We buy by open tender for the country's technical colleges, whose automation courses need a robot that learners can work beside. We ask for the design of a seven-axis collaborative robot arm for the bench, with a pen holder for first exercises and a button box.

1. Volume is 1,500 sets a year. The price aim is 8,000 euros a set.
2. It carries 5 kg at a reach of 610 mm, from the shoulder's pitch axis to the tool flange, six hours a day, in rooms up to 35 °C.
3. Every joint turns at 150 degrees a second or faster. The tool returns to a taught point within 0.1 mm.
4. The whole set weighs 10 kg at most. The foot, with sockets but without plugs, stays inside a 150 mm circle and is fixed with M5 screws from above. There is no control cabinet on the bench.
5. Supply is 24 V DC from an outside unit, with 200 W in use.
6. Our tools have six M4 screws on a 49 mm circle and a 25 mm spigot, 0.8 mm high. They take 24 V, 1 A and RS485 through a six-pole M8 plug.
7. No cable runs outside the arm between foot and tool flange.
8. If the supply fails or the emergency stop is pressed, the arm holds itself and 5 kg at full reach. A sideways push of 250 N at the wrist must still move the stretched arm.
9. The button box has emergency stop, start, pause and stop, as 22 mm devices to IEC 60947-5-1.
10. The pen holder takes our 6.6 mm cartridges, presses with 0.8 to 2 N and yields at least 3 mm.
11. College technicians can exchange any joint's drive as one unit with hand tools.
12. The maker is an automation firm with machining, sheet metal, moulding and board assembly, and regular suppliers of forgings, extrusions, castings, gears, motors, springs, rubber, printed parts and coatings.

**Design reasoning**

**What 5 kg at 610 mm asks of each axis**

1. Links of 256, 210 and 144 mm give the 610 mm. I estimate 4.35 kg of arm beyond J2, centred 0.30 m out, 2.0 kg beyond J4 at 0.20 m, and 0.7 kg beyond J6 at 0.09 m. The payload weighs 49 N.
   - J2: 49 × 0.61 + 13 = 43 N m. It is rated 60, peak 107.
   - J4, and J3 with the elbow square: 49 × 0.354 + 4 = 21 N m. They are rated 30, peak 56.
   - J6, and J5 with the wrist square: 49 × 0.144 + 0.6 = 7.7 N m. They are rated 10, peak 23.
   - J7 turns only what hangs off its axis. Its 10 N m carries 5 kg up to 0.2 m off.
   - J1 lifts nothing. Payload and arm have about 2.4 kg m², so 60 N m gives 25 rad/s², before the rotor's share.

**Seven joints from three drives**

2. Each joint is one coaxial module: motor, gear, output bearing, brake, encoders and driver board. Belts would allow a shorter joint, but add seven tensioned drives and break up the unit that technicians must exchange.

3. There are three module sizes: large for J1 and J2, medium for J3 and J4, small for J5 to J7. One size throughout would be cheapest to stock, but its bought gears, motors and bearings alone add 1.7 kg, which takes the set to 10 kg before its larger housings. Seven sizes would shorten every run, against the price aim.

4. Reducers are strain-wave sets. A planetary gear with 3 arcminutes of play would move the flange by 610 × 0.00087 = 0.5 mm, against 0.1 allowed. At 3,000 rpm, 100:1 gives 180 degrees a second and 80:1 gives 225.

5. Frameless motors give 0.78, 0.49 and 0.17 N m. Through their gears that is 78, 39 and 13.6 N m before losses, so the gears must pass 74 to 77% to reach their ratings. Six hours a day means lasting torque, so the air gaps are kept under 16 kPa of shear.

6. A crossed-roller bearing carries each output. J3's sees about 30 N m of tilt at rest and 78 at J2's peak, and is ordered for 130 N m static. J1's sees 43 and 107 N m, on the same rollers in a wider circle.

7. Two hardened dowels tie circular spline, gear case and bearing housing together. In the large module, with no help from friction, peak torque shears them with 107 / (2 × 0.032 × 7.07) = 236 MPa.

8. The motor disc has 875 lines. Counted four times and geared 100:1, one count moves the flange 0.011 mm. A magnet ring on the output gives the joint's own angle. The motor disc is read optically, so the magnet cannot disturb it.

**A brake that holds the load but yields to a person**

9. In J1 to J4 a solenoid's return spring drops a 3 mm pin between the six teeth of a star wheel. The wheel slips between bronze washers: 245 N × 0.17 × 9.3 mm × two faces = 0.8 N m, or 80 N m at J1 and J2. Medium joints slip at 40 N m. Both are nearly twice the holding load and below the gear's peak. Laser-cut wheel and cover serve the price aim.

10. The brake's 51 mm cover doesn't fit the small module's 49 mm case, so J5 to J7 have bought disc brakes: 0.2 × 80 = 16 N m at the joint.

11. Each contact of the emergency stop has its own safety line. The controller brakes the arm first, and 0.2 s later the line drops without any processor's help. Either line alone takes off the torque and lets the brakes fall in.

**Wires through the joints**

12. A steel tube of 7.3 mm bore runs through every module. One 24 V pair, a CAN FD pair and two safety lines go from driver to driver. Bushes grip the wires at both ends of each tube. The shortest arm joint twists them 178° over 71 mm, or 2,500° a metre. J7 turns ±360°, so finer wires run there.

**Hollow links at 1,500 sets a year**

13. The links are A356-T6, gravity die cast on sand cores, with 3 to 3.5 mm walls. Milling from solid turns most of the metal into chips, which the price aim does not allow. Pressure die casting needs steel cores, which can't be drawn from these bulged rooms. The upper arm's neck, about 60 × 43 mm, sees less than 10 MPa while holding, so casting sets the wall.

14. Each link that a pitch joint turns is screwed to that joint's module through a web. An M4 screw at 6 kN would press about 250 MPa into the casting under its bare head, over its yield of 190. A hard steel ring spreads that load.

**Controller, foot, tool and button box**

15. The controller lies in the base as two half-round boards on a 76 mm circle. A cabinet is ruled out, and the room under J1's module is free. Above 31 V a 3.9 ohm resistor on the bottom plate burns the braking energy: 31² / 3.9 = 246 W.

16. The foot is 107 mm across, with six M5 screws on a 98 mm circle. Sockets sit on one flat panel.

17. The tool end has the specified flange, an M8 socket and two teach buttons. The acetal pen holder has a spring squeezed by 15 to 19 mm at about 0.08 N/mm, which gives about 1.2 to 1.5 N.

18. The button box is ABS, 166 × 73 × 68 mm on 2 mm feet.

**Making**

- Module housings and flanges: turned from 7075 and 6061, and drilled. Dowel holes are reamed to a position of 0.02 mm.
- Shafts: turned from 42CrMo4. Motor shafts are hardened and ground.
- Links and base: cast, milled at seats and grooves, painted.
- Encoder hubs, clutch nuts, tool end and pen holder: turned.
- Star wheels, clutch plates, brake covers, clamp rings, panel and bottom plate: laser cut.
- Caps and box: injection moulded. Bands: moulded silicone.
- Bought: reducers, motors, bearings, disc brakes, solenoids, switches and sockets.

**Assembly and service**

1. Build the spindle, close it into the motor housing, and set the slip clutch while the wave generator can still be held.
2. Add gear, output bearing and flange, then brake, encoders and driver board.
3. Work outward from the base. Slide in a module, put in its radial screws, stretch a band over them and fit the next link. J7 gets its tool end on the bench, while its board can be reached.
4. Snap in the caps. Fit the pen holder, panel and boards, then close and plug in the button box.
5. To exchange a drive, take off everything outboard, peel back the band and undo the screws. For J1, first unbolt the foot and take off the bottom plate to reach the plugs. Power contacts must come out of their housings before a lead can be drawn through a shaft.

**Check against the brief**

- Price: not costed; suppliers' quotes must settle it. Three module sizes, cast links and laser-cut brakes serve it.
- Reach: met, 610 mm.
- Payload, six hours a day: to be tested. Ratings cover the loads above, but J6 allows the load's centre only about 47 mm ahead of the flange. For loads that reach further, J5 and J6 need larger drives. The motor's maker must confirm the torques.
- 35 °C: missed for an endless hold of 5 kg at full reach. I estimate that J2's signal plugs pass their 85 °C above a room of about 33 °C, so the driver must set the brake or cut back. Neither is in the model yet, and cutting back needs the buyer's consent.
- Speed and 0.1 mm: to be tested. Gearing gives at least 180 degrees a second.
- Mass: met, 8.35 kg estimated against 10.
- Foot: met, about 129 mm of 150 across its sockets. M5 screws go in from above.
- No cabinet: met. No outside cable: met for the arm's own wires, missed by the tool's lead: it starts at its socket, 12 mm behind the flange. The socket must move, or the buyer allow it.
- Supply: 24 V met; 200 W missed in a full-speed lift at full reach. J2, J4 and J6 lifting together at 150 degrees a second ask 72 × 2.62 = 189 W before gear losses and about 245 W at 77%, so the controller must slow them and the buyer agree. The supply lead is sized for 8.3 A.
- Tool interface: met: six M4 on 49 mm, a 25 mm bore 1 mm deep, 24 V at 1 A and RS485.
- Holding: to be tested. The arm can sink about 11 mm before J2's and J4's teeth meet their pins. If that is too much for the buyer, the star wheels need more teeth.
- Push: to be tested. J1's clutch asks 80 / 0.466 = 172 N, and gear friction adds to it: 223 N at 77%. Above 250 the clutch must be set lower. A folded arm needs more.
- Button box: met in size, with all four as 22 mm devices. Their orders must name IEC 60947-5-1.
- Work beside learners: not shown. Contact forces and stopping must be assessed to ISO 10218.
- Pen: 4 mm of travel, met; force to be tested.
- Drive exchange: met, with a contact extractor among the hand tools. The joint must then be calibrated again.

Still open: travel limits are in software, with no hard stops, so a push on the braked arm can overtwist its wires. The modules need stops before release. Caps and panel have no gaskets, so I claim no sealing grade. Reducers, motors, brakes and the medium output bearings are made to order. The base may hold a small shrinkage void where a bolt's rib meets the panel's boss. Chip pin lists must be checked against data sheets before boards are ordered.

design.py (build123d, millimetres) builds the pieces and their assembly, and ends with product, the parts list, where each made piece names the folder of its shop programs. Its other words: bodies: what moves as one, the first standing still; joins: how the copies of a body hold; joints: a tree, each at 0 in the pose drawn; stops: copies that meet at the end of a range; couples: gears, screws, belts and cables; springs: their two ends; order: each copy with the way it comes from, and how far; show: about six seconds of the product at work; stands: false if it is held, hung or bolted down; mounted: what a wall, door or bench holds; beside: lies by the product; carries: the load of its use; yearly: how many are made in a year; spec: the ratings, loads, sizes and flows of such a product; drives: what moves each axis; tools: tool points with their payload; harnesses: wires and cables with their ends, holds and runs, cut to length; tolerances: datums, sizes and fits that matter, by piece. Part 1 of 3:

FILE: design.py
"""Seven-axis collaborative arm: 610 mm reach, 5 kg payload, controller in the base; with pen holder and button box."""

import math
from collections import defaultdict, namedtuple
from functools import cache
from itertools import cycle

from build123d import *


# ---------------------------------------------------------------- axes
SHOULDER_HEIGHT, UPPER_ARM_LENGTH, FOREARM_LENGTH, HAND_LENGTH = 240.5, 256, 210, 144
J1_SEAM, J3_SEAM, J5_SEAM, J7_SEAM = 142, 150, 133, 114  # from the table, J2, J4 and J6
POSE = (22, 49, 0, 74, 0, 59, 0)  # from upright
TRAVEL = (178, 130, 178, 135, 178, 128, 360)  # each way from upright

# ---------------------------------------------------------------- fits and threads
# Screws in the joints are class 12.9. Each thread there is set with thread locker, which also seals those that open into a gear.
SLIP, BOND, PRESS = 0.04, 0.06, 0.02  # on the diameter
CUT_PLAY = 0.3  # in laser-cut openings
EDGE, REAM_SHORT = 0.3, 0.5  # a chamfer, and what a reamer leaves at the end of a blind hole
PITCH = {2: 0.4, 2.5: 0.45, 3: 0.5, 4: 0.7}
CLEAR = {2: 2.2, 2.5: 2.7, 3: 3.2, 4: 4.3, 5: 5.5}
CAP_HEAD = {2: (3.8, 1.5), 2.5: (4.5, 2), 3: (5.5, 2.5), 4: (7, 3)}  # ISO 4762: head, key
SUNK_HEAD, SUNK_KEY = 2.24, {2.5: 1.5, 3: 2}  # ISO 10642

# ---------------------------------------------------------------- joint modules: z = 0 at the seam, +z the output, +x the side of the clocking pin
SEAM_GAP, RUN_GAP = 0.25, 0.5  # links and module faces stand this far back from the seam
GROOVE_DEPTH, BAND_THICK, BAND_STRETCH, HEAD_SUNK = 0.8, 1.2, 0.4, 0.04
COLLAR_STEP, COLLAR_WIDTH = 1, 1.2  # the module's stop in its link
KEY_D, KEY_LENGTH, KEY_PROUD, KEY_AT = 2, 5, 0.9, 2.9  # the pin that clocks a module in its link, m6 in H7
KEY_WAY, KEY_WAY_LENGTH = 1.7, 4.1  # its slot
BEARING_FRONT, BEARING_PILOT, BEARING_LIP = -2.5, 1.5, 2.2
# Shims are picked to the measured widths: each ring of an output bearing is nipped, and the motor shaft runs between two solid shoulders.
SHIM, BEARING_NIP, END_PLAY = 0.2, 0.02, 0.02
LIP_FACE = BEARING_FRONT + SHIM - BEARING_NIP
CUP_WALL, GRIP_SHIM = 0.4, 0.15
CUP_PILOT, CUP_PILOT_PLAY = 2.5, 0.01  # the cup's ground spigot, in the bore of the output bearing itself
CUP_DOWEL_D, CUP_DOWEL, CUP_DOWEL_SEAT = 2.5, 10, 2.3  # pressed into a blind hole, and shut in by another
SPLINE_PILOT, SPLINE_OFFSET = 3, 1.5  # the circular spline's two spigots, and how far its flange stands ahead of its teeth
DOWEL_PLAY, DOWEL_SLOT, DOWEL_POSITION = 0.03, 0.4, 0.02  # the gear's dowels: their slip fit, their radial room in the circular spline, and their position zone
FELT_OD, FELT_THICK = 12, 1.3  # squeezed to 1 between the two shafts, to keep the grease in
CORD, CORD_ROOM, CORD_DEPTH = 0.8, 1.05, 0.62  # O-rings
TUBE_OD, TUBE_ID, TUBE_PILOT, SHAFT_BORE, TAIL_D, TAIL_FLATS = 9, 7.3, 2, 9.7, 12, 11.2
# Bushes in the output flange and in the driver board grip the wires, far enough apart for the joint's twist: 2,500 degrees a metre on AWG20, 4,900 on the tool's AWG30.
BUSH_D, BUSH_GRIP, BUSH_THROAT, BUSH_SQUEEZE, BUSH_PLUG, BUSH_HEAD = 9, 2.6, 4.5, 0.6, 3, 6.5
ARM_BUSH, TOOL_BUSH = (2.85, 1.2), (2, 4.5)  # bore, and height above the board
BALL_SECTION, BALL_WIDTH, SEAL_WIDTH, SEAL_RIB = 3, 4, 3, 0.8  # 67 series bearings
MOTOR_WALL, WINDING, AIR_GAP, ROTOR_COLLAR = 2.5, 3.5, 0.4, 0.7
# A rotor's rim of magnets stands on a web and reaches over the bearings' bosses. Rated torque asks under 16 kPa of each air gap, which a shut housing bears for long.
ROTOR_WEB, ROTOR_HUB, ROTOR_ROOM = 2.5, 1.5, 0.6
WHEEL_TEETH, WHEEL_TIP, WHEEL_ROOT, WHEEL_THICK, WHEEL_POCKET = 6, 39, 32, 1.52, 42
# The star wheel slips between two bronze washers, each backed by a hard steel plate that is keyed to the shaft's flats: friction 0.17 at a radius of 9.3.
# The clutch nut sets it to 0.8 N m in the large module (245 N) and 0.5 in the medium one (160 N). The springs work on the flat of their curve: 0.05 of wear takes 4 and 6% off.
# That is 80 and 40 N m at the joint: twice what weight and payload ask, under the gear's peak, and 170 N at the wrist push the braked arm aside.
WASHER_OD, WASHER_THICK, CLUTCH_OD, CLUTCH_THICK = 24, 0.5, 25.5, 0.91
SPRING_OD, SPRING_ID, SPRING_FITTED = 23, 14.2, 0.75
NUT_PITCH, NUT_TRAVEL, NUT_SPIGOT, NUT_KEY, NUT_KEY_DEPTH = 0.5, 0.5, 0.4, 2, 2.5
COVER_OD, COVER_ID, COVER_THICK = 51, 26.7, 1.52
PIN_D, PIN_PCD, PIN_STROKE, SOLENOID_D, SOLENOID_LENGTH, SOLENOID_NOSE = 3, 37, 4, 9, 11, 6
DISC_BRAKE_D, DISC_BRAKE_LENGTH, DISC_BRAKE_FLANGE, DISC_NOSE = 31, 6.3, 1, 13.6
HUB_SLEEVE, HUB_SLEEVE_D, HUB_DISC, HUB_TO_BOARD = 3.3, 15, 0.8, 8.6
# The rotor's angle is read optically, so the magnet that gives the joint's angle can't disturb it. That magnet gives its chip 44 to 110 mT.
MOTOR_RING, OUTPUT_RING = (18, 26.5, 0.5), (10.6, 15.5, 3)
# Levels behind the front of the motor's encoder hub.
HUB_FLOOR = -HUB_SLEEVE - HUB_DISC
SHAFT_END, OUTPUT_HUB = HUB_FLOOR + 0.6, HUB_FLOOR - 0.4
DISC_SEAT, RING_SEAT = HUB_FLOOR - 1.3, OUTPUT_HUB - 0.5
DISC_FACE, RING_FACE = DISC_SEAT - MOTOR_RING[2], RING_SEAT - OUTPUT_RING[2]
TUBE_END = RING_FACE + 0.5
BOARD_THICK, BOARD_BORE = 1.6, 8
GAP_PAD, GAP_PAD_FREE, GAP_PAD_PCD, GAP_PAD_ANGLE = (9, 20), 8, 40, 82  # takes the bridge's heat to the brake cover; drawn as the board squeezes it
PLATE_ANGLES = (110, 230, 350)
SOCKET_PITCH, PEG_AT, PEG_HOLE = 2.5, 7.18, 1.7  # Nano-Fit sockets
MOTOR_PIN_PITCH, MOTOR_PIN_HOLE = 3.5, 1.9  # MR30 socket
FEED_AMPS = (8, 8, 8, 8, 8, 5.7, 3.4, 1.1)  # lasting current into J1 to J7 and the tool: all that lies beyond at its rating, up to the 8 A that the controller allows the arm
# Inlet, outlet and motor are sockets on the driver board: x and y of their row of pins, and the way that their mouth looks.
Tail = namedtuple("Tail", "name board posts post_pcd post post_stud lead lead_pcd lead_hole notch brake inlet outlet motor")
PIN_BRAKED = Tail("Main", board=54, posts=(25, 170, 265), post_pcd=46, post=7, post_stud=6, lead=140, lead_pcd=46, lead_hole=5, notch=(43, 9), brake=215,
                  inlet=(9.6, 0, 0), outlet=(17, 10, 180), motor=(14.5, -14.5, 180))
DISC_BRAKED = Tail("Wrist", board=44, posts=(90, 220, 285), post_pcd=36.4, post=11, post_stud=4, lead=34, lead_pcd=35, lead_hole=3.5, notch=(39, 6), brake=175,
                   inlet=(17.3, -4.4, 90), outlet=(10.2, -4.4, 90), motor=(-3.4, -10.9, 0))


class Module:
    """The sizes of one joint module, and the levels along its axis that follow from them."""

    def __init__(self, **sizes):
        self.__dict__.update(sizes)
        self.bearing_id, self.bearing_od, width = self.bearing
        self.stator_od, self.stator_id, stack = self.stator
        self.rotor_od = self.stator_id - 2 * AIR_GAP
        self.rim_id = self.rotor_od - 2 * self.rim
        self.lead_pcd = max(self.tail.lead_pcd, self.stator_id + 1 + self.tail.lead_hole)
        self.ball_od = self.shaft + 2 * BALL_SECTION
        self.groove = self.skin - 2 * GROOVE_DEPTH
        self.bearing_rear = BEARING_FRONT - width
        self.split = self.bearing_rear + BEARING_PILOT
        self.cup_front = self.bearing_rear + CUP_PILOT
        self.boss_rear = self.bearing_rear - self.boss_thick
        self.clamp_rear = self.boss_rear - self.clamp_thick
        self.spline_front = self.clamp_rear - 1
        self.spline_rear = self.spline_front - self.spline_width
        self.case_rear = self.spline_front + SPLINE_OFFSET
        self.housing_front = self.spline_rear + SPLINE_OFFSET
        self.seal_front = self.housing_front - SPLINE_PILOT - 0.2
        self.ball_front = self.seal_front - SEAL_WIDTH - SEAL_RIB
        self.rotor_seat = self.ball_front - BALL_WIDTH - ROTOR_COLLAR
        self.stack_front = self.rotor_seat + self.overhang[0]
        self.stack_rear = self.stack_front - stack
        self.rotor_end = self.stack_rear + self.overhang[1]
        self.ball_rear = self.rotor_end - 0.5
        self.ball_end = self.ball_rear - BALL_WIDTH
        self.plate_front = self.stack_rear - WINDING - 0.5
        self.housing_rear = self.plate_front - 1
        self.clutch_floor = self.ball_end - SHIM - 1.4
        self.wheel_floor = self.clutch_floor - 1
        self.shaft_step = self.clutch_floor - 0.5
        self.wheel = self.shaft_step - CLUTCH_THICK - WASHER_THICK
        self.clutch_rear = self.wheel - WHEEL_THICK - WASHER_THICK - CLUTCH_THICK
        if self.tail is PIN_BRAKED:
            self.plate_rear = self.wheel_floor - 3.4
            self.post_foot = self.plate_rear - COVER_THICK
        else:
            self.plate_rear = self.housing_rear - 2.5
            self.post_foot = self.plate_rear - DISC_BRAKE_FLANGE
        self.board = self.post_foot - self.tail.post
        self.hub = self.board + HUB_TO_BOARD
        self.shaft_end = self.hub + (HUB_FLOOR if self.tail is PIN_BRAKED else SHAFT_END)


# Each band is wide enough to hide the countersinks under it
LARGE = Module(name="Large", skin=84, band=7.6, band_at=7.8, seat=75, gear=70, case=70, count=8, tail=PIN_BRAKED,
               flange=11.5, floor=5, recess=35, link_pcd=48, link_screw=(4, 12), link_tap=7.5, radial_screw=(3, 8), dowel=3,
               bearing=(30, 55, 10), cup=51, pilot=55, boss=35, boss_thick=3.5, clamp_thick=4.5, spline_width=7.5,
               gear_pcd=64, gear_screw=(3, 30), gear_dowel=(3, 18), gear_head=-4.5, cup_pcd=23, cup_screw=(4, 25),
               stator=(60, 43, 18), overhang=(2, 1), rim=4, plate_pcd=65, shaft=15, spring=(0.5, 1.2), size=20, ratio=100, motor=0.78, rated=60, peak=107, speed=180)
MEDIUM = Module(name="Medium", skin=73, band=6.5, band_at=6.6, seat=64, gear=60, case=60, count=8, tail=PIN_BRAKED,
                flange=10.5, floor=6.5, recess=28, link_pcd=40, link_screw=(3, 10), link_tap=6, radial_screw=(2.5, 8), dowel=3,
                bearing=(25, 48, 10), cup=43.5, pilot=48, boss=29.5, boss_thick=3, clamp_thick=3.5, spline_width=6.5,
                gear_pcd=55, gear_screw=(2.5, 25), gear_dowel=(2.5, 16), gear_head=-6.5, cup_pcd=19, cup_screw=(3, 25),
                stator=(51, 36, 16), overhang=(2, 1), rim=3.5, plate_pcd=55.5, shaft=15, spring=(0.45, 1.1), size=17, ratio=80, motor=0.49, rated=30, peak=56, speed=225)
SMALL = Module(name="Small", skin=57, band=6.5, band_at=6.6, seat=50.5, gear=50, case=49, count=6, tail=DISC_BRAKED,
               flange=9.5, floor=3.5, recess=23, link_pcd=32, link_screw=(3, 10), link_tap=6, radial_screw=(2.5, 6), dowel=3,
               bearing=(20, 36, 8), cup=36, pilot=39, boss=24.5, boss_thick=3, clamp_thick=3.5, spline_width=5,
               gear_pcd=44.6, gear_screw=(2, 25), gear_dowel=(2.5, 14), gear_head=-2.7, cup_pcd=14.6, cup_screw=(3, 20),
               stator=(40, 28, 10), overhang=(2, 0), rim=2.5, plate_pcd=44.6, shaft=12, size=14, ratio=80, motor=0.17, rated=10, peak=23, speed=225)
MODULES = (LARGE, LARGE, MEDIUM, MEDIUM, SMALL, SMALL, SMALL)
NUT_FACE = round(LARGE.clutch_rear - SPRING_FITTED - LARGE.hub, 2)
NUT_TIP = NUT_FACE + NUT_SPIGOT

# ---------------------------------------------------------------- links: origin on the pitch axis, +y the cap's side, +z along the link
CAP_LEAN, CAP_WALL, CAP_EDGE, CAP_RISE, CAP_LAND = 8, 1.8, 1.2, 0.075, 2.5
CAP_D = {LARGE: 70, MEDIUM: 63, SMALL: 50}
LIP, SNAP_DEPTH, SNAP_THICK, SNAP_POST, SNAP_ARM, SNAP_SLIT = 3, 5, 1.2, 6, 9, 1.2  # the cap's snap arms
BARB, BARB_WIDTH, BARB_PRELOAD, CAP_PLAY, CAP_LUG = 0.65, 3, 0.25, 0.05, (7, 2.5)
SNAP_SPAN = SNAP_POST + 2 * (SNAP_ARM + BARB_WIDTH)
CLAMP_THICK, CLAMP_RIM, WEB_DOWEL, WEB_DOWEL_SEAT = 1.9, 1.25, 10, 5.5  # the steel ring under a web's screws, and the dowel through both
NOTCH, NOTCH_ANGLE = (6, 0.7, 1.6), -68  # width, height, depth: for a blade, under the rim on the link's side
UNDERCUT, UNDERCUT_WIDTH = 0.7, 3
STOCK, BORE_STOCK = 1, 1.2  # left on castings for the mill
COLLAR_DROP, GROOVE_CUTTER = 0.3, 8
ROUND = 0.5523  # the fullness of a circle; 1 is nearly square
Link = namedtuple("Link", "pitch roll length seam cap wall web rows clock bored", defaults=(0, False))
# J6 is clocked so that its plugs are drawn into the neck, and fills its head so closely that the room is bored
# Rows: z, half width, reach on the cap's side, reach on the other side, widest line, fullness on the cap's side and on the other.
SHOULDER = Link(LARGE, LARGE, SHOULDER_HEIGHT - J1_SEAM, seam=19.5, cap=62, wall=3.5, web=0, rows=(
    (0, 42, 71, -9, -1, 1, 1), (18, 39.5, 70, -9, -1, 0.94, 1), (37, 33, 67, -8, 1, 0.76, 0.88), (50, 31, 59, -10, 4, 0.64, 0.66),
    (65, 33.5, 49, -23, 6, 0.57, 0.52), (78, 38.5, 43, -36, 3, ROUND, ROUND), (88, 42, 42, -42, 0, ROUND, ROUND)))
UPPER_ARM = Link(LARGE, MEDIUM, J3_SEAM, seam=SHOULDER.seam, cap=46, wall=3.5, web=3.5, rows=(
    (0, 41, 54, 16, 24, 0.9, 1), (18, 38.5, 53, 16, 24, 0.88, 1), (36, 33, 52, 14, 24, 0.68, 0.9), (50, 30, 48, 5, 21, 0.6, 0.62),
    (65, 29.5, 44, -15, 14, 0.57, 0.45), (80, 33, 41, -32, 6, ROUND, 0.57), (100, 36, 38, -36.5, 0, ROUND, ROUND), (125, 36.5, 36.5, -36.5, 0, ROUND, ROUND)))
ELBOW = Link(MEDIUM, MEDIUM, UPPER_ARM_LENGTH - J3_SEAM, seam=18, cap=60, wall=3.2, web=0, rows=(
    (0, 36.5, 70, -9, -1, 1, 1), (16, 34.5, 69, -9, -1, 0.95, 1), (33, 30, 65, -7, 4, 0.76, 0.76), (46, 28, 57, -8, 10, 0.64, 0.5),
    (62, 28, 46, -20, 11, 0.57, 0.5), (80, 34, 38, -33, 4, ROUND, ROUND), (95, 36.5, 36.5, -36.5, 0, ROUND, ROUND)))
FOREARM = Link(MEDIUM, SMALL, J5_SEAM, seam=ELBOW.seam, cap=42, wall=3, web=3, rows=(
    (0, 35.5, 50, 15, 23, 0.97, 1), (16, 33, 49, 15, 23, 0.92, 1), (32, 28, 47.5, 13, 21, 0.7, 0.9), (45, 24.5, 43, 3, 17, 0.6, 0.62),
    (58, 23.5, 38, -14, 9, 0.57, 0.44), (72, 26.5, 34, -27, 1, ROUND, 0.54), (90, 28.5, 30, -28.5, 0, ROUND, ROUND), (112, 28.5, 28.5, -28.5, 0, ROUND, ROUND)))
WRIST = Link(SMALL, SMALL, FOREARM_LENGTH - J5_SEAM, seam=19, cap=52, wall=3, web=0, clock=60, bored=True, rows=(
    (0, 28.5, 62, -10, -2, 1, 1), (13, 27, 61, -10, -2, 0.94, 1), (27, 22, 56, -9, 2, 0.78, 0.8), (37, 20, 49, -11, 6, 0.66, 0.62),
    (48, 21, 39, -17, 5, 0.58, ROUND), (58, 25.5, 31, -24, 2, ROUND, ROUND), (68, 28.5, 28.5, -28.5, 0, ROUND, ROUND)))
HAND = Link(SMALL, SMALL, J7_SEAM, seam=WRIST.seam, cap=41.5, wall=3, web=3, rows=(
    (0, 28.5, 49, 15, 23, 1, 1), (13, 27, 48, 15, 23, 0.92, 1), (26, 24, 46, 12, 21, 0.7, 0.84), (36, 22.5, 42, 1, 16, 0.62, 0.6),
    (45, 24, 38, -18, 9, 0.57, 0.5), (55, 27.5, 34, -28, 2, ROUND, 0.57), (68, 28.5, 30, -28.5, 0, ROUND, ROUND), (88, 28.5, 28.5, -28.5, 0, ROUND, ROUND)))

# ---------------------------------------------------------------- base
FOOT_D, BASE_WALL, BASE_DRAFT = 107, 4.2, 2
BASE_FLARE = ((106, 18), (102, 34), (94.5, 52), (88, 76), (85.5, 100))  # diameter, height
BOTTOM_THICK = 3.04
BOLT_PCD, BOLT_ANGLES, BOLT_SEAT, SCALLOP_D, SCALLOP_DRAFT = 98, (40, 90, 140, 220, 270, 320), 11, 9.5, 0.8
BOTTOM_PCD, BOTTOM_ANGLES, BOTTOM_BOSS = 92, (65, 180, 295), 12
BOSS_X, BOSS_WIDTH, BOSS_TOP = 52, 49, 69
PANEL_SIZE, PANEL_Z, PANEL_THICK, PANEL_SCREWS, WINDOW = (42, 58), 38, 1.9, (30, 52), (37, 44)
SUPPLY_AT, SIGNAL_AT, POWER_SWITCH_AT = (-9, 9), (-9, -10), (9, 13)  # on the panel
ETHERNET_AT, ETHERNET_SIZE, USB_AT, USB_SIZE, SNAP_LENGTH = (9, -12), (16, 14), (9, 0), (10, 5), 14
SOCKET_THREAD, SOCKET_LENGTH, PLUG_D, PLUG_LENGTH, BOOT_LENGTH, CABLE_D = 12, 11, 14, 31, 22, 6
BASE_BOARD_D, BASE_BOARD_GAP, BASE_BOARD_Z = 76, 1, 14
BASE_BOARD_HOLES = ((-32, 6), (32, 6), (0, 33))
CLINCH_HOLE = 4.2
RESISTOR, RESISTOR_FOOT, RESISTOR_SCREWS = (30, 46, 7), (30, 60, 1.2), (20, 53)  # on the bottom plate, under the boards

# ---------------------------------------------------------------- tool end: z = 0 at J7's seam
TOOL_LENGTH = HAND_LENGTH - J7_SEAM
TOOL_PCD, TOOL_PILOT = 49, 25
TOOL_ROOM, TOOL_LEDGE, TOOL_WELL, TOOL_FLOOR = 42, 23.5, 31, 27
TOOL_BOARD_D, TOOL_BOARD_PCD, TOOL_BOARD_ANGLES = 41, 35.5, (40, 140, 235)
TEACH_ANGLES, TEACH_Z, TEACH_THREAD, TEACH_D, TEACH_SEAT = (0, 180), 20, 10, 12.5, 27
TOOL_SOCKET_ANGLE, TOOL_SOCKET_Z, TOOL_SOCKET_THREAD, TOOL_SOCKET_LENGTH = 285, 18, 8, 8.5
TOOL_D, TOOL_SCREW_ANGLES = 56, [22.5 + 60 * k for k in range(6)]
HOLDER_FLANGE, HOLDER_D, HOLDER_LENGTH, NOSE_D, NOSE_AT, NOSE_ROUND, PEN_REACH = 3.5, 23, 76, 19, 56, 6, 85
PEN_D, PEN_TIP, PEN_STEM, PEN_SEAT, PEN_SHOULDER, PEN_PLAY = 6.6, 2.3, 4.5, 37, 61, 0.2
PEN_PLUG, PEN_TAP, PEN_TRAVEL = 8, 10, 4  # an M8 x 8 screw seats the spring and stops the pen
PEN_WIRE, PEN_SPRING_D, PEN_COILS, PEN_SPRING_FREE = 0.4, 6.2, 16, 44  # presses with 1.2 to 1.5 N

# ---------------------------------------------------------------- button box and work
BOX_FOOT, BOX_FEET = (12.7, 2), (134, 54)
BOX_PLACE = Pos(27, -128, BOX_FOOT[1]) * Rot(0, 0, 3)
BOX_SIZE, BOX_SPLIT, BOX_HEIGHT, BOX_CORNER, BOX_WALL, BOX_DRAFT = (166, 73), 40, 68, 6, 2.5, 1
BOX_SCREWS, BOX_POST, BOX_WELL = (153, 60), 10, 6
BOX_FILLET = BOX_WALL / 2  # inside corners
LID_TOP = 3.5  # bears a slap on the emergency stop
BUTTON_PITCH, BUTTON_HOLE, BEZEL_D, MUSHROOM_D = 33, 22.3, 29.5, 36  # IEC 60947-5-1, 22 mm
BUTTON_DEPTH, BUTTON_STROKE = 32, 3
GLAND_THREAD, GLAND_LENGTH, GLAND_AT = 10, 22, (-15, 30)
CORD_GRIP_LENGTH, CORD_GRIP_AT = 8, (61, 13)  # in the rear wall
BLOCK_PLACE, BLOCK_SIZE, PAPER_SIZE, PAPER_SHIFT = Pos(-250, -116, 0) * Rot(0, 0, 2), (200, 206, 42), (204, 210, 0.5), -6


# ================================================================ features
Holes = namedtuple("Holes", "places d depth thread pitch sink bore reamed through", defaults=(0, 0, 0, None, False, False))


def spaced(count, half_step=False):
    return [360 * (k + half_step / 2) / count for k in range(count)]


def on_face(pcd, angles, z, way=1):
    """Places on a bolt circle; each one's z points out of the metal."""
    return [Rot(0, 0, a) * Pos(pcd / 2, 0, z) * Rot(0 if way > 0 else 180, 0, 0) for a in angles]


def on_rim(d, angles, z):
    return [Rot(0, 0, a) * Pos(d / 2, 0, z) * Rot(0, 90, 0) for a in angles]


def within(frame, places):
    return [frame * place for place in places]


def plain(places, d, depth, **more):
    return Holes(places, d, depth, through=True, **more)


def tapped(places, d, depth):
    return Holes(places, d, depth + 2.5 * PITCH[d], depth, PITCH[d])


def tapped_through(places, d, depth, pitch=0, **more):
    return Holes(places, d, depth, depth, pitch or PITCH[d], through=True, **more)


@cache
def hole_shape(d, depth, thread, pitch, sink, bore, reamed, through):
    core, lead = (d - pitch) / 2, 0.03 if sink else 0.3
    mouth = [(sink / 2 + lead, lead), (d / 2, (d - sink) / 2)] if sink else [(bore[0] / 2, lead), (bore[0] / 2, -bore[1]), (d / 2, -bore[1])] if bore else [(d / 2, lead)]
    if through:
        end = [(d / 2, -depth), (0, -depth)]
    else:
        end = [(d / 2, -thread), (core, -thread)] * bool(thread) + [(core, -depth), (0, -depth - core / math.tan(math.radians(70)))]
    with BuildPart() as hole:
        with BuildSketch(Plane.XZ):
            Polygon((0, lead), *mouth, *end, align=None)
        revolve()
    return hole.part


def drilled(patterns):
    return [place * hole_shape(*holes[1:]) for holes in patterns for place in holes.places]


def stepped(start, outside, inside=(), edge=EDGE):
    """Half section of a round piece. Each step is (diameter, the z at which it ends); outer corners are chamfered."""
    def side(steps):
        levels = [start] + [z for _, z in steps]
        return [(d / 2, z) for (d, _), pair in zip(steps, zip(levels, levels[1:])) for z in pair]

    corners = [Vector(p) for p in side(outside) + side(inside or [(0, outside[-1][1])])[::-1]]
    if outside[-1][1] < start:
        corners.reverse()
    points = []
    for before, corner, after in zip(corners[-1:] + corners, corners, corners[1:] + corners[:1]):
        come, go = corner - before, after - corner
        size = min(edge, math.floor(4 * min(come.length, go.length) + 1e-6) / 10)
        points += [corner - come.normalized() * size, corner + go.normalized() * size] if come.cross(go).Z > 0 and corner.X and size else [corner]
    with BuildSketch(Plane.XZ) as section:
        Polygon(*points, align=None)
    return section.sketch


@cache
def make_ring(bore, outside, width, edge=0):
    """A plain ring from z = 0 down."""
    with BuildPart() as ring:
        revolve(stepped(0, [(outside, -width)], [(bore, -width)], edge))
    return ring.part


# ================================================================ joint module, made pieces
def gear_circle(m, z, way=1):
    return on_face(m.gear_pcd, spaced(m.count, True), z, way)


def gear_dowels(m, z, way=1):
    """Two hardened pins tie circular spline, gear case and bearing housing together. With no friction at all, the peak torque shears them with 240 MPa at most."""
    return on_face(m.gear_pcd, [a - key_angle(m) for a in spaced(2)], z, way)


def gear_dowel_proud(m):
    """On each side of the gear case."""
    return (m.gear_dowel[1] - m.split + m.case_rear) / 2


def cup_circle(m, z):
    return on_face(m.cup_pcd, spaced(m.count, True), z)


def link_circle(m, z):
    return on_face(m.link_pcd, spaced(m.count, True), z)


def dowel_place(m, z):
    return on_face(m.link_pcd, [180], z)


def radial_screws(m, side, pitch_joint=False):
    """Screws under a band. On a pitch joint the link's stem stands where the first would be."""
    return on_rim(m.groove - 2 * HEAD_SUNK, spaced(m.count)[pitch_joint:], side * m.band_at)


def radial_threads(m, side):
    d, length = m.radial_screw
    return tapped(on_rim(m.seat, spaced(m.count), side * m.band_at), d, length - (m.groove - m.seat) / 2 + HEAD_SUNK + 0.8)


def key_angle(m):
    return 90 / m.count


def key_place(m, side):
    """The outer end of a clocking pin."""
    return on_rim(m.seat + 2 * KEY_PROUD, [key_angle(m)], side * KEY_AT)[0]


def key_hole(m, side):
    return plain(on_rim(m.seat, [key_angle(m)], side * KEY_AT), KEY_D, KEY_LENGTH - KEY_PROUD + 0.8, reamed=True)


def cup_dowel(m, z, way=1):
    return on_face(m.cup_pcd, [0], z, way)


def output_flange_holes(m):
    """The holes for a link's web stay empty on a roll joint. They are blind, so that nothing gets into the arm from the seam."""
    return [plain(cup_circle(m, m.floor), CLEAR[m.cup_screw[0]], m.floor - m.cup_front),
            tapped(link_circle(m, m.flange), m.link_screw[0], m.link_tap),
            Holes(dowel_place(m, m.flange), m.dowel - PRESS, WEB_DOWEL_SEAT + 2 * REAM_SHORT, reamed=True),
            radial_threads(m, 1), key_hole(m, 1), Holes(cup_dowel(m, m.cup_front + GRIP_SHIM, -1), CUP_DOWEL_D + 0.1, 2.4)]


@cache
def make_output_flange(m):
    end = m.cup_front + GRIP_SHIM
    with BuildPart() as flange:
        revolve(stepped(m.flange, [(m.seat - SLIP, RUN_GAP), (m.bearing_id + 2 * BEARING_LIP, LIP_FACE), (m.bearing_id, end)],
                        [(m.recess, m.floor), (TUBE_ID, m.cup_front + TUBE_PILOT + 0.2), (TUBE_OD, end)]))
        add(drilled(output_flange_holes(m)), mode=Mode.SUBTRACT)
    return flange.part


def bearing_housing_holes(m):
    d = m.gear_screw[0]
    return [plain(gear_circle(m, -RUN_GAP), CLEAR[d], -RUN_GAP - m.split, bore=(CAP_HEAD[d][0] + 0.3, -RUN_GAP - m.gear_head)), radial_threads(m, -1), key_hole(m, -1),
            Holes(gear_dowels(m, m.split, -1), m.gear_dowel[0] + DOWEL_PLAY, gear_dowel_proud(m) + 1, reamed=True)]


@cache
def make_bearing_housing(m):
    with BuildPart() as housing:
        revolve(stepped(-RUN_GAP, [(m.seat + 2 * COLLAR_STEP - 0.2, -RUN_GAP - COLLAR_WIDTH), (m.seat - SLIP, m.split)],
                        [(m.bearing_od - 2 * BEARING_LIP, LIP_FACE), (m.bearing_od, m.split)]))
        add(drilled(bearing_housing_holes(m)), mode=Mode.SUBTRACT)
    return housing.part


def gear_case_holes(m):
    return [plain(gear_circle(m, m.split), CLEAR[m.gear_screw[0]], m.split - m.case_rear),
            plain(gear_dowels(m, m.split), m.gear_dowel[0] - PRESS, m.split - m.case_rear, reamed=True)]


@cache
def make_gear_case(m):
    with BuildPart() as case:
        revolve(stepped(m.split, [(m.gear, m.case_rear)],
                        [(m.bearing_od, m.bearing_rear), (m.bearing_od - 2 * BEARING_LIP, m.boss_rear + 1), (m.pilot, m.case_rear + CORD_DEPTH), (m.pilot + 2 * CORD_ROOM, m.case_rear)], 0.2))
        add(drilled(gear_case_holes(m)), mode=Mode.SUBTRACT)
    return case.part


def plate_circle(m, z, way=1):
    return on_face(m.plate_pcd, PLATE_ANGLES, z, way)


def motor_housing_holes(m):
    d, length = m.gear_screw
    return [tapped(gear_circle(m, m.housing_front), d, length - m.gear_head + m.housing_front + 0.8), tapped(plate_circle(m, m.housing_rear, -1), 2, 6.5)]


@cache
def motor_housing_blank(m):
    """As turned."""
    with BuildPart() as blank:
        revolve(stepped(m.housing_front, [(m.case, m.housing_rear)],
                        [(m.pilot + 2 * CORD_ROOM, m.housing_front - CORD_DEPTH), (m.pilot, m.seal_front), (m.ball_od, m.seal_front - SEAL_WIDTH), (m.ball_od - 2, m.ball_front),
                         (m.ball_od, m.ball_front - BALL_WIDTH), (m.stator_od + BOND, m.housing_rear)], 0.2))
    return blank.part


def bearing_boss(m):
    return m.rim_id - 2 * ROTOR_ROOM


def motor_pockets(m):
    """Round the front bearing's boss, as (diameter, floor): down to the stator's shoulder, and on for the end winding."""
    return [(m.stator_od + BOND, m.stack_front), (m.stator_od - 2, m.seal_front - MOTOR_WALL)]


@cache
def make_motor_housing(m):
    with BuildPart() as housing:
        add(motor_housing_blank(m))
        for diameter, floor in motor_pockets(m):
            with BuildSketch(Plane.XY.offset(floor)):
                Circle(diameter / 2)
                Circle(bearing_boss(m) / 2, mode=Mode.SUBTRACT)
            extrude(amount=m.rotor_seat - floor, mode=Mode.SUBTRACT)
        add(drilled(motor_housing_holes(m)), mode=Mode.SUBTRACT)
    return housing.part


def rear_plate_holes(m):
    thick = m.plate_front - m.plate_rear
    holes = [plain(plate_circle(m, m.housing_rear), CLEAR[2], m.housing_rear - m.plate_rear),
             tapped_through(on_face(m.tail.post_pcd, m.tail.posts, m.plate_front), 2, thick),
             plain(on_face(m.lead_pcd, [m.tail.lead], m.plate_front), m.tail.lead_hole, thick)]
    if m.tail is PIN_BRAKED:  # bears the tip of the brake pin, which a tooth then strikes between two supports
        holes.append(plain(on_face(PIN_PCD, [PIN_BRAKED.brake], m.plate_front), PIN_D + 0.1, m.plate_front - m.wheel_floor))
    return holes


@cache
def make_rear_plate(m):
    behind = [(m.shaft + 3, m.clutch_floor), (COVER_ID, m.wheel_floor), (WHEEL_POCKET, m.plate_rear)] if m.tail is PIN_BRAKED else [(m.shaft + 3, m.plate_rear)]
    with BuildPart() as plate:
        revolve(stepped(m.ball_rear - 0.2, [(m.ball_od + 4, m.plate_front), (m.stator_od + BOND - SLIP, m.housing_rear), (m.case, m.plate_rear)], [(m.ball_od, m.ball_end - SHIM - END_PLAY), *behind]))
        add(drilled(rear_plate_holes(m)), mode=Mode.SUBTRACT)
    return plate.part


def output_shaft_holes(m):
    return [tapped_through(cup_circle(m, m.boss_rear), m.cup_screw[0], m.clamp_thick), Holes(cup_dowel(m, m.boss_rear), CUP_DOWEL_D - PRESS, CUP_DOWEL_SEAT, reamed=True)]


@cache
def make_output_shaft(m):
    """Clamps the cup to the flange, shields the wires, and brings the joint's angle back to the encoder."""
    with BuildPart() as shaft:
        revolve(stepped(m.cup_front + TUBE_PILOT, [(TUBE_OD - SLIP, m.boss_rear), (m.boss - 1, m.clamp_rear), (TUBE_OD - BOND, m.hub + TUBE_END)], [(TUBE_ID, m.hub + TUBE_END)]))
        add(drilled(output_shaft_holes(m)), mode=Mode.SUBTRACT)
    return shaft.part


def motor_shaft_steps(m):
    shoulder = m.ball_front - BALL_WIDTH
    end = m.shaft_end
    tail = [(m.shaft + 0.01, m.shaft_step), (TAIL_D, end)] if m.tail is PIN_BRAKED else [(m.shaft + 0.01, m.ball_end), (TAIL_D - BOND, end)]
    return [(m.shaft - 0.5 + 2 * PRESS, m.spline_rear), (m.shaft + 0.01, shoulder), (m.shaft + 2.4, m.rotor_seat), (m.shaft + 1.5 - BOND, m.ball_rear), *tail]


@cache
def make_motor_shaft(m):
    with BuildPart() as shaft:
        revolve(stepped(m.spline_front, motor_shaft_steps(m), [(SHAFT_BORE, m.shaft_end)]))
        if m.tail is PIN_BRAKED:  # two flats drive the clutch plates
            with BuildSketch(Plane.XY.offset(m.shaft_step)):
                Rectangle(m.shaft, m.shaft)
                Rectangle(m.shaft, TAIL_FLATS, mode=Mode.SUBTRACT)
            extrude(amount=m.shaft_end - m.shaft_step, mode=Mode.SUBTRACT)
    return shaft.part


@cache
def make_motor_encoder_hub():
    with BuildPart() as hub:
        revolve(stepped(0, [(HUB_SLEEVE_D, -HUB_SLEEVE), (MOTOR_RING[1] - 1, DISC_SEAT), (MOTOR_RING[0] - SLIP, DISC_FACE)],
                        [(TAIL_D, SHAFT_END), (SHAFT_BORE + 0.3, HUB_FLOOR), (OUTPUT_RING[1] + 0.9, DISC_FACE)], 0.2))
    return hub.part


def clutch_nut_holes():
    """For a tommy bar, which reaches in between brake cover and board while the brake pin holds the shaft."""
    return [Holes(on_rim(MOTOR_RING[1] - 1, spaced(4), (NUT_FACE + DISC_SEAT) / 2), NUT_KEY, NUT_KEY_DEPTH)]


@cache
def make_clutch_nut():
    """Centres and loads the disc spring, and carries the motor's code disc. No slip torque reaches it: a nylon patch on its thread locks it, and lets it be set again."""
    with BuildPart() as nut:
        revolve(stepped(NUT_TIP, [(SPRING_ID - 0.2, NUT_FACE), (MOTOR_RING[1] - 1, DISC_SEAT), (MOTOR_RING[0] - SLIP, DISC_FACE)],
                        [(TAIL_D, HUB_FLOOR), (OUTPUT_RING[1] + 0.9, DISC_FACE)], 0.2))
        add(drilled(clutch_nut_holes()), mode=Mode.SUBTRACT)
    return nut.part


@cache
def make_output_encoder_hub():
    with BuildPart() as hub:
        revolve(stepped(OUTPUT_HUB, [(OUTPUT_RING[1] - 1, RING_SEAT), (OUTPUT_RING[0] - BOND, RING_FACE)], [(TUBE_OD, TUBE_END), (TUBE_ID + 0.2, RING_FACE)], 0.2))
    return hub.part


@cache
def make_star_wheel():
    with BuildPart() as wheel:
        with BuildSketch() as outline:
            Circle(WHEEL_ROOT / 2)
            with PolarLocations(WHEEL_TIP / 2 - 3, WHEEL_TEETH):
                Rectangle(6, 4)
            fillet(outline.vertices(), 0.5)
            Circle(TAIL_D / 2 + 0.1, mode=Mode.SUBTRACT)
        extrude(amount=WHEEL_THICK)
    return wheel.part


@cache
def make_clutch_plate():
    with BuildPart() as plate:
        with BuildSketch():
            Circle(CLUTCH_OD / 2)
        extrude(amount=CLUTCH_THICK)
        with BuildSketch():
            Circle(TAIL_D / 2 + 0.1)
            Rectangle(CLUTCH_OD, TAIL_FLATS + 0.15, mode=Mode.INTERSECT)
        extrude(amount=CLUTCH_THICK, mode=Mode.SUBTRACT)
    return plate.part


def brake_cover_holes():
    return [tapped_through(on_face(PIN_PCD, [PIN_BRAKED.brake], COVER_THICK), SOLENOID_NOSE, COVER_THICK, 0.5)]


@cache
def make_brake_cover():
    """Carries the solenoid and keeps the brake's dust from the encoders."""
    with BuildPart() as cover:
        with BuildSketch():
            Circle(COVER_OD / 2)
            Circle(COVER_ID / 2, mode=Mode.SUBTRACT)
            with Locations(on_face(PIN_BRAKED.post_pcd, PIN_BRAKED.posts, 0)):
                Circle(CLEAR[2] / 2, mode=Mode.SUBTRACT)
            with Locations(on_face(COVER_OD, [PIN_BRAKED.lead], 0)):
                SlotCenterToCenter(COVER_OD - PIN_BRAKED.lead_pcd, PIN_BRAKED.lead_hole + 2, mode=Mode.SUBTRACT)
        extrude(amount=COVER_THICK)
        add(drilled(brake_cover_holes()), mode=Mode.SUBTRACT)
    return cover.part


def socket_place(socket):
    return Pos(*socket[:2]) * Rot(0, 0, socket[2])


def socket_pegs(socket, poles=2):
    return [socket_place(socket) * Pos(PEG_AT, side * SOCKET_PITCH * (poles - 1) / 2) for side in (1, -1)]


@cache
def make_driver_board(tail, last=False):
    """Lies face down in the module, so its angles count the other way. The last one feeds only the tool, and has no power outlet."""
    with BuildPart() as board:
        with BuildSketch():
            Circle(tail.board / 2)
            Circle(BOARD_BORE / 2, mode=Mode.SUBTRACT)
            with Locations(on_face(tail.post_pcd, [-a for a in tail.posts], 0)):
                Circle(CLEAR[2] / 2, mode=Mode.SUBTRACT)
            for angle, pcd, width in [(tail.lead, *tail.notch)] + [(tail.brake, PIN_PCD, SOLENOID_D + 1)] * (tail is PIN_BRAKED):
                with Locations(on_face(tail.board, [-angle], 0)):
                    SlotCenterToCenter(tail.board - pcd, width, mode=Mode.SUBTRACT)
            with Locations(socket_pegs(tail.inlet) + socket_pegs(tail.outlet) * (not last) + socket_pegs(tail.motor, 3) * (tail is DISC_BRAKED)):
                Circle(PEG_HOLE / 2, mode=Mode.SUBTRACT)
            if tail is PIN_BRAKED:
                with Locations([socket_place(tail.motor) * Pos(0, k * MOTOR_PIN_PITCH) for k in (-1, 0, 1)]):
                    Circle(MOTOR_PIN_HOLE / 2, mode=Mode.SUBTRACT)
        extrude(amount=BOARD_THICK)
    return board.part


@cache
def make_band(m):
    with BuildPart() as band:
        revolve(stepped(m.band / 2, [(m.groove + 2 * BAND_THICK, -m.band / 2)], [(m.groove - BAND_STRETCH, -m.band / 2)], 0))
        fillet(band.edges().filter_by(GeomType.CIRCLE).group_by(SortBy.RADIUS)[-1], 0.4)
    return band.part


def cap_opening(m):
    return CAP_D[m] - 2 * CAP_LAND


@cache
def skirt_room(width, depth):
    """From the cap's axis out through one stretch of its skirt."""
    with BuildPart() as room:
        with BuildSketch(Plane.YZ):
            Trapezoid(width, depth, 85, rotation=180, align=(Align.CENTER, Align.MIN))
        extrude(amount=CAP_D[LARGE])
    return room.part


def skirt_bore(m):
    inside = cap_opening(m) - 2 * (CAP_PLAY + SNAP_THICK)
    return plug_of(Rot(0, 0, 55), (inside + 0.05, -SNAP_DEPTH), (inside - 0.05, 0))


@cache
def cap_notch(m):
    width, height, depth = NOTCH
    with BuildPart() as notch:
        with Locations(on_face(CAP_D[m], [NOTCH_ANGLE], 0)):
            Box(2 * depth, width, height, align=(Align.CENTER, Align.CENTER, Align.MIN))
    return notch.part


@cache
def make_cap(m):
    """Two posts each carry two arms that run along the rim and snap under the link's lip, with 1.4% strain; two lugs between them centre the cap.
    The barbs are drawn as moulded: seated, they stay bent by their preload, and their 45 degree ramps draw the cap down. About 25 N pull it off."""
    rim, top = CAP_D[m] / 2, CAP_EDGE + CAP_RISE * CAP_D[m]
    outer, crest = cap_opening(m) / 2 - CAP_PLAY, cap_opening(m) / 2 + BARB
    inner, ramp, land = outer - SNAP_THICK, BARB_PRELOAD + CAP_PLAY - LIP, BARB_PRELOAD - BARB - LIP
    with BuildPart() as skirt:
        with BuildSketch(Plane.XZ):
            Polygon((0, 0), (outer, 0), (outer, 0.3 - SNAP_DEPTH), (outer - 0.2, -SNAP_DEPTH), (0, -SNAP_DEPTH), align=None)
        revolve()
        add(skirt_bore(m), mode=Mode.SUBTRACT)
    with BuildPart() as snap:
        with BuildSketch(Plane.YZ):
            Polygon((outer, ramp), (crest, land), (crest, land - 0.2), (outer, 0.3 - SNAP_DEPTH), (outer - 0.5, land), align=None)
        revolve()
        Box(CAP_D[m], SNAP_POST + 2 * SNAP_ARM, 2 * SNAP_DEPTH, mode=Mode.SUBTRACT)
        add(Rot(0, 0, 180) * skirt.part)
        add(skirt_room(SNAP_SPAN, SNAP_DEPTH), mode=Mode.INTERSECT)
        with BuildSketch(Plane.YZ):
            with Locations([(side * (SNAP_SPAN + SNAP_POST) / 2, -SNAP_SLIT / 2) for side in (1, -1)]):
                RectangleRounded(SNAP_SPAN, SNAP_SLIT, 0.5)
        extrude(amount=rim, mode=Mode.SUBTRACT)
    with BuildPart() as lug:
        add(Rot(0, 0, 180) * skirt.part)
        add(skirt_room(*CAP_LUG), mode=Mode.INTERSECT)
    with BuildPart() as cap:
        with BuildSketch(Plane.XZ):
            with BuildLine():
                TangentArc((0, top), (rim - 0.03, CAP_EDGE), tangent=(1, 0))
                Polyline((rim - 0.03, CAP_EDGE), (rim, 0), (inner - 0.3, 0), (inner - 0.6, 0.5))
                TangentArc((0, top - CAP_WALL), (inner - 0.6, 0.5), tangent=(1, 0))
                Line((0, top - CAP_WALL), (0, top))
            make_face()
        revolve()
        with PolarLocations(0, 2):
            add(snap.part)
        with PolarLocations(0, 2, 90):
            add(lug.part)
        add(cap_notch(m), mode=Mode.SUBTRACT)
    return cap.part


# ================================================================ joint module, bought pieces
@cache
def make_bearing_ring(bore, outside, width, outer):
    """The rolling elements and seals count with the outer ring."""
    parting = bore + 0.38 * (outside - bore)
    return make_ring(parting + 0.4, outside, width, EDGE) if outer else make_ring(bore, parting, width, EDGE)


@cache
def make_circular_spline(m):
    pilot, end = m.pilot - SLIP / 2, m.housing_front - SPLINE_PILOT
    with BuildPart() as spline:
        revolve(stepped(m.case_rear + SPLINE_PILOT, [(pilot, m.case_rear), (m.gear, m.housing_front), (pilot, end)], [(m.cup + 1, m.spline_front), (m.cup + 0.4, end)]))
        add(drilled([plain(gear_circle(m, m.case_rear), CLEAR[m.gear_screw[0]], m.spline_width)]), mode=Mode.SUBTRACT)
        with BuildSketch(Plane.XY.offset(m.case_rear)):  # radial slots: the spigot centres the ring, and the dowels take only its torque
            with Locations(gear_dowels(m, 0)):
                SlotCenterToCenter(DOWEL_SLOT, m.gear_dowel[0] + DOWEL_PLAY)
        extrude(amount=-m.spline_width, mode=Mode.SUBTRACT)
    return spline.part


@cache
def make_flexspline(m):
    thick = m.cup_front - m.boss_rear
    with BuildPart() as cup:
        revolve(stepped(m.bearing_rear, [(m.boss, m.boss_rear + CUP_WALL), (m.cup, m.spline_rear)], [(TUBE_OD, m.boss_rear + EDGE), (TUBE_OD + 0.6, m.boss_rear), (m.cup - 2 * CUP_WALL, m.spline_rear)], 0))
        revolve(stepped(m.cup_front, [(m.bearing_id - CUP_PILOT_PLAY, m.bearing_rear - 1)], [(TUBE_OD, m.bearing_rear - 1)]))
        add(drilled([plain(cup_circle(m, m.cup_front), CLEAR[m.cup_screw[0]], thick), plain(cup_dowel(m, m.cup_front), CUP_DOWEL_D + 0.1, thick)]), mode=Mode.SUBTRACT)
    return cup.part


@cache
def make_grip_shim(m):
    with BuildPart() as shim:
        with BuildSketch():
            Circle(m.bearing_id / 2 - 0.2)
            Circle(TUBE_OD / 2 + 0.1, mode=Mode.SUBTRACT)
            with Locations(cup_circle(m, 0)):
                Circle(CLEAR[m.cup_screw[0]] / 2, mode=Mode.SUBTRACT)
            with Locations(cup_dowel(m, 0)):
                Circle(CLEAR[CUP_DOWEL_D] / 2, mode=Mode.SUBTRACT)
        extrude(amount=GRIP_SHIM)
    return shim.part


@cache
def make_disc_spring(thick):
    with BuildPart() as spring:
        with BuildSketch(Plane.XZ):
            Polygon((SPRING_ID / 2, 0), (SPRING_OD / 2, SPRING_FITTED - thick), (SPRING_OD / 2, SPRING_FITTED), (SPRING_ID / 2, thick), align=None)
        revolve()
    return spring.part


@cache
def make_wave_generator(m):
    outside = m.cup - 2 * CUP_WALL - 0.4
    with BuildPart() as cam:
        revolve(stepped(m.spline_front, [(outside, m.spline_rear)], [(m.shaft - 0.5, m.spline_rear)]))
        with BuildSketch(Plane.XY.offset(m.spline_front), Plane.XY.offset(m.spline_rear)):  # between the races of its thin bearing
            Circle(outside / 2 - 1)
            Circle(outside / 2 - 4, mode=Mode.SUBTRACT)
        extrude(amount=1, both=True, mode=Mode.SUBTRACT)
    return cam.part


@cache
def make_stator(m):
    coil_od, coil_id, end = m.stator_od - 3, m.stator_id + 1, m.stack_rear - WINDING
    with BuildPart() as stator:
        revolve(stepped(m.stack_front + WINDING, [(coil_od, m.stack_front), (m.stator_od, m.stack_rear), (coil_od, end)],
                        [(coil_id, m.stack_front), (m.stator_id, m.stack_rear), (coil_id, end)]))
    return stator.part


@cache
def make_rotor(m):
    bore = m.shaft + 1.5
    with BuildPart() as rotor:
        revolve(stepped(m.stack_front, [(m.rotor_od, m.stack_rear)], [(m.rim_id, m.stack_rear)], 0.2))
        revolve(stepped(m.rotor_seat, [(m.rim_id + m.rim, m.rotor_seat - ROTOR_WEB), (bore + 2 * ROTOR_HUB, m.rotor_end)], [(bore, m.rotor_end)], 0.2))
    return rotor.part


@cache
def make_solenoid():
    with BuildPart() as body:
        revolve(stepped(COVER_THICK, [(SOLENOID_NOSE, 0), (SOLENOID_D, -SOLENOID_LENGTH)], [(PIN_D + 0.1, -1), (4.1, -1 - 4 - PIN_STROKE), (0, -SOLENOID_LENGTH)], 0))
    return body.part


@cache
def make_brake_pin():
    """The solenoid's plunger, pulled in."""
    with BuildPart() as pin:
        revolve(stepped(COVER_THICK + 0.4, [(PIN_D, -1 - PIN_STROKE), (4, -1 - 4 - PIN_STROKE)]))
    return pin.part

@cache
def make_disc_brake():
    tail = DISC_BRAKED
    with BuildPart() as body:
        revolve(stepped(0, [(tail.post_pcd + 4, -DISC_BRAKE_FLANGE), (DISC_BRAKE_D, -DISC_BRAKE_LENGTH)], [(HUB_SLEEVE_D + 1, -0.7), (27, -2.1), (HUB_SLEEVE_D + 1, -DISC_BRAKE_LENGTH)], 0))
        add(drilled([plain(on_face(tail.post_pcd, tail.posts, 0), CLEAR[2], DISC_BRAKE_FLANGE),
                     plain(on_face(tail.lead_pcd, [tail.lead], 0), tail.lead_hole, DISC_BRAKE_FLANGE)]), mode=Mode.SUBTRACT)
    return body.part


@cache
def make_brake_disc():
    """Its hub is bonded to the shaft against the rear bearing."""
    with BuildPart() as disc:
        revolve(stepped(SMALL.ball_end - SMALL.plate_rear, [(DISC_NOSE, -0.9), (26, -1.9), (HUB_SLEEVE_D, -3.2)], [(TAIL_D, -3.2)], 0.2))
    return disc.part


@cache
def make_standoff(tail):
    with BuildPart() as post:
        with BuildSketch():
            RegularPolygon(1.75, 6, major_radius=False, rotation=30)
        extrude(amount=tail.post)
        Cylinder(1, tail.post_stud, align=(Align.CENTER, Align.CENTER, Align.MAX))
        with Locations((0, 0, tail.post)):
            Hole(1, 5)
    return post.part


@cache
def make_bush(hole, plug, bore, head):
    with BuildPart() as bush:
        revolve(stepped(head, [(BUSH_D, 0), (hole + BUSH_SQUEEZE, -plug)], [(bore, head - BUSH_GRIP), (BUSH_THROAT, -plug)]))
    return bush.part


@cache
def make_o_ring(bore):
    with BuildPart() as ring:
        Torus((bore + CORD) / 2, CORD / 2)
    return ring.part


@cache
def make_screw(kind, d, length):
    head, key, top = {"ISO4762": (*CAP_HEAD.get(d, (0, 0)), d), "ISO10642": (SUNK_HEAD * d, SUNK_KEY.get(d, 2.5), 0), "ISO4026": (d, d / 2, 0), "ISO7380": (1.9 * d, 2.5, 0.55 * d),
                      "ISO7045": (1.6 * d + 0.8, 0.7 * d, 0.8 * d), "TAPPING": (5.5, 2, 2.4)}[kind]
    if kind == "ISO10642":
        crown = [(head / 2, 0), (d / 2, (d - head) / 2)]
    elif kind == "ISO4762":
        crown = [(head / 2 - 0.08 * d, top), (head / 2, 0.9 * top), (head / 2, 0), (d / 2, 0)]
    else:
        crown = [(0.3 * head, top), (head / 2, 0.45 * top), (head / 2, 0)] * bool(top) + [(d / 2, 0)]
    with BuildPart() as screw:
        with BuildSketch(Plane.XZ):
            Polygon((0, top), *crown, (d / 2, 0.12 * d - length), (0.38 * d, -length), (0, -length), align=None)
        revolve()
        with BuildSketch(Plane.XY.offset(top)):
            RegularPolygon(key / 2, 6, major_radius=False)
        extrude(amount=-(0.55 if top else 0.44) * d, mode=Mode.SUBTRACT)
    return screw.part


@cache
def make_dowel(d, length):
    with BuildPart() as pin:
        revolve(stepped(0, [(d, length)], edge=min(d / 10, EDGE)))
    return pin.part


# ================================================================ links
def faired(rows, length, count=22):
    """Rows at even steps, on curves through the given ones, carried on as a plain tube to this length."""
    rates = [[(q - p) / (b[0] - a[0]) for p, q in zip(a, b)] for a, b in zip(rows, rows[1:])]
    level = [1] + [0] * 6
    slopes = [level, *([2 * p * q / (p + q) if p * q > 0 else 0 for p, q in zip(a, b)] for a, b in zip(rates, rates[1:])), level]
    out = []
    for z in (length * i / count for i in range(count + 1)):
        k = max(j for j in range(len(rows) - 1) if rows[j][0] <= z)
        h = rows[k + 1][0] - rows[k][0]
        t = min((z - rows[k][0]) / h, 1)
        row = [(1 + 2 * t) * (1 - t) ** 2 * a + t * (1 - t) ** 2 * h * p + t * t * (3 - 2 * t) * b + t * t * (t - 1) * h * q for a, b, p, q in zip(rows[k], rows[k + 1], slopes[k], slopes[k + 1])]
        out.append([z, *row[1:]])
    return out


def inset(rows, wall):
    """The rows of the room behind a wall of this thickness."""
    out = []
    for before, row, after in zip(rows[1:2] + rows, rows, rows[1:] + rows[-2:]):
        step = [wall * math.hypot(1, (after[k] - before[k]) / (2 * rows[1][0])) for k in (1, 2, 3)]
        out.append([row[0], row[1] - step[0], row[2] - step[1], row[3] + step[2], *row[4:]])
    return out


def link_section(row, sides=(1, -1)):
    z, half, outer, inner, mid, outer_full, inner_full = row
    with BuildLine(Plane.XY.offset(z)) as section:
        for side in sides:
            for reach, full in ((outer, outer_full), (inner, inner_full)):
                Bezier((0, reach), (side * half * full, reach), (side * half, mid + (reach - mid) * full), (side * half, mid))
        if len(sides) == 1:
            Line((0, outer), (0, inner))
    return Face(Wire(section.edges()))


@cache
def link_body(link, wall=0):
    """A neck lofted from the tube to the pitch axis, and a head turned about that axis from the neck's last section."""
    rows = inset(faired(link.rows, link.length + STOCK), wall)
    with BuildPart() as body:
        loft([link_section(row) for row in rows])
        revolve(link_section(rows[0], (1,)), Axis.Y, 180)
    return body.part


def cap_place(link):
    return Pos(0, link.cap, 0) * Rot(-90 - CAP_LEAN, 0, 0)


def pitch_place(link):
    """A link with a web is screwed to the pitch module's flange; one without holds the module."""
    way = 1 if link.web else -1
    return Plane((0, way * link.seam, 0), x_dir=(0, 0, 1), z_dir=(0, way, 0)).location


def roll_place(link):
    return Plane((0, 0, link.length), x_dir=(0, 1, 0), z_dir=(0, 0, 1 if link.web else -1)).location


def plug_of(frame, *points):
    """A round body about the frame's z, through (diameter, z) points."""
    with BuildPart() as plug:
        with BuildSketch(Plane.XZ):
            Polygon((0, points[0][1]), *[(d / 2, z) for d, z in points], (0, points[-1][1]), align=None)
        revolve()
    return frame * plug.part


def disc_of(frame, d, start, end):
    return plug_of(frame, (d, start), (d, end))


def rough_bore(m):
    return m.seat - 2 * BORE_STOCK


def relief(m):
    """The face in which a link turns past its neighbour's collar."""
    return m.skin + 1.5


@cache
def link_skin(link):
    """The outside as cast."""
    m, pitch = link.pitch, pitch_place(link)
    with BuildPart() as skin:
        add(link_body(link))
        split(bisect_by=Plane(cap_place(link)).offset(STOCK), keep=Keep.BOTTOM)
        if link.web:
            add(disc_of(pitch, relief(m), SEAM_GAP - STOCK, -40), mode=Mode.SUBTRACT)
        else:
            add(disc_of(pitch, m.skin - 2 * COLLAR_DROP, STOCK - SEAM_GAP, -link.seam - link.rows[0][4]))
    return skin.part


def seat_ring(frame, m, side, length):
    """The thick ring that a seat is bored in, with a ramp down to the wall."""
    with BuildPart() as ring:
        with BuildSketch(Plane.XZ):
            Polygon((rough_bore(m) / 2, -side * 5), (m.skin / 2 + 16, -side * 5), (m.skin / 2 + 16, side * (length + 30)), (rough_bore(m) / 2, side * length), align=None)
        revolve()
    return frame * ring.part


@cache
def link_core(link):
    """The room inside as cast, run out through its three openings."""
    m, pitch, roll, cap = link.pitch, pitch_place(link), roll_place(link), cap_place(link)
    side, seat = (-1, -link.roll.split + 1) if link.web else (1, link.roll.flange + 1.5)
    with BuildPart() as core:
        add(link_body(link, link.wall))
        split(bisect_by=Plane(cap).offset(-LIP - 0.5), keep=Keep.BOTTOM)
        add(seat_ring(roll, link.roll, side, seat), mode=Mode.SUBTRACT)
        add(disc_of(cap, cap_opening(m) - 2 * BORE_STOCK, STOCK, -LIP - 2))
        if link.web:
            web, root = m.flange + link.web + STOCK, relief(m) + 2 * link.wall  # the neck's wall runs on behind the relief into the hub
            add(plug_of(pitch, (root, -30), (root, SEAM_GAP + STOCK), (m.seat + 2 * link.wall, web - 2), (m.seat + 2 * link.wall - 4, web)), mode=Mode.SUBTRACT)
            add(plug_of(pitch, (rough_bore(m), SEAM_GAP - STOCK), (rough_bore(m), m.flange - STOCK), (m.recess, m.flange - STOCK), (m.recess, web + 0.5)))
        else:
            add(disc_of(pitch, rough_bore(m), STOCK - SEAM_GAP, -link.seam))
    return core.part


def band_groove(frame, m, side):
    return frame * Pos(0, 0, side * m.band_at + m.band / 2) * make_ring(m.groove, m.groove + 2 * GROOVE_CUTTER, m.band)


def module_seat(frame, m, depth):
    collar, stop = m.seat + 2 * COLLAR_STEP, -RUN_GAP - COLLAR_WIDTH
    return plug_of(frame, (m.skin + 2, 3), (m.skin + 2, -SEAM_GAP), (collar, -SEAM_GAP), (collar, stop), (m.seat + 2 * EDGE, stop), (m.seat, stop - EDGE), (m.seat, -depth))


def flange_seat(frame, m):
    return plug_of(frame, (relief(m), -3), (relief(m), SEAM_GAP), (m.seat + 2 * EDGE, SEAM_GAP), (m.seat, SEAM_GAP + EDGE), (m.seat, m.flange))


def key_way(frame, m, side):
    with BuildPart() as slot:
        with BuildSketch():
            with Locations(on_face(m.seat, [key_angle(m)], 0)):
                RectangleRounded(2 * KEY_WAY, KEY_D + SLIP, 0.8)
        extrude(amount=side * KEY_WAY_LENGTH)
    return frame * slot.part


def module_room(m):
    """Bored behind a module's seat, so that its room doesn't depend on the sand core: (diameter, z) round the motor, and round the board."""
    return [(m.gear + 0.4, m.plate_rear - 3), (m.tail.board + 2, m.board - BOARD_THICK - 0.5)]


def seat_depth(link):
    return -link.roll.split + 8 if link.web else link.seam + link.rows[0][4]


def band_holes(frame, m, side, pitch_joint=False):
    d = m.radial_screw[0]
    places = [frame * place * Pos(0, 0, HEAD_SUNK) for place in radial_screws(m, side, pitch_joint)]
    return plain(places, CLEAR[d], (m.groove - m.seat) / 2 + 0.4, sink=SUNK_HEAD * d + 2 * HEAD_SUNK)


def link_holes(link):
    m, pitch, roll = link.pitch, pitch_place(link), roll_place(link)
    if not link.web:
        return [band_holes(pitch, m, -1, True), band_holes(roll, link.roll, 1)]
    return [plain(within(pitch, link_circle(m, m.flange + link.web)), CLEAR[m.link_screw[0]], link.web + 0.1),
            plain(within(pitch, dowel_place(m, m.flange + link.web)), m.dowel + 0.03, link.web + 0.1, reamed=True), band_holes(roll, link.roll, -1)]


def clamp_width(m):
    return CAP_HEAD[m.link_screw[0]][0] + 2 * CLAMP_RIM


def web_face(m):
    """The spot face that centres the clamp ring."""
    return m.link_pcd + clamp_width(m) + 0.5
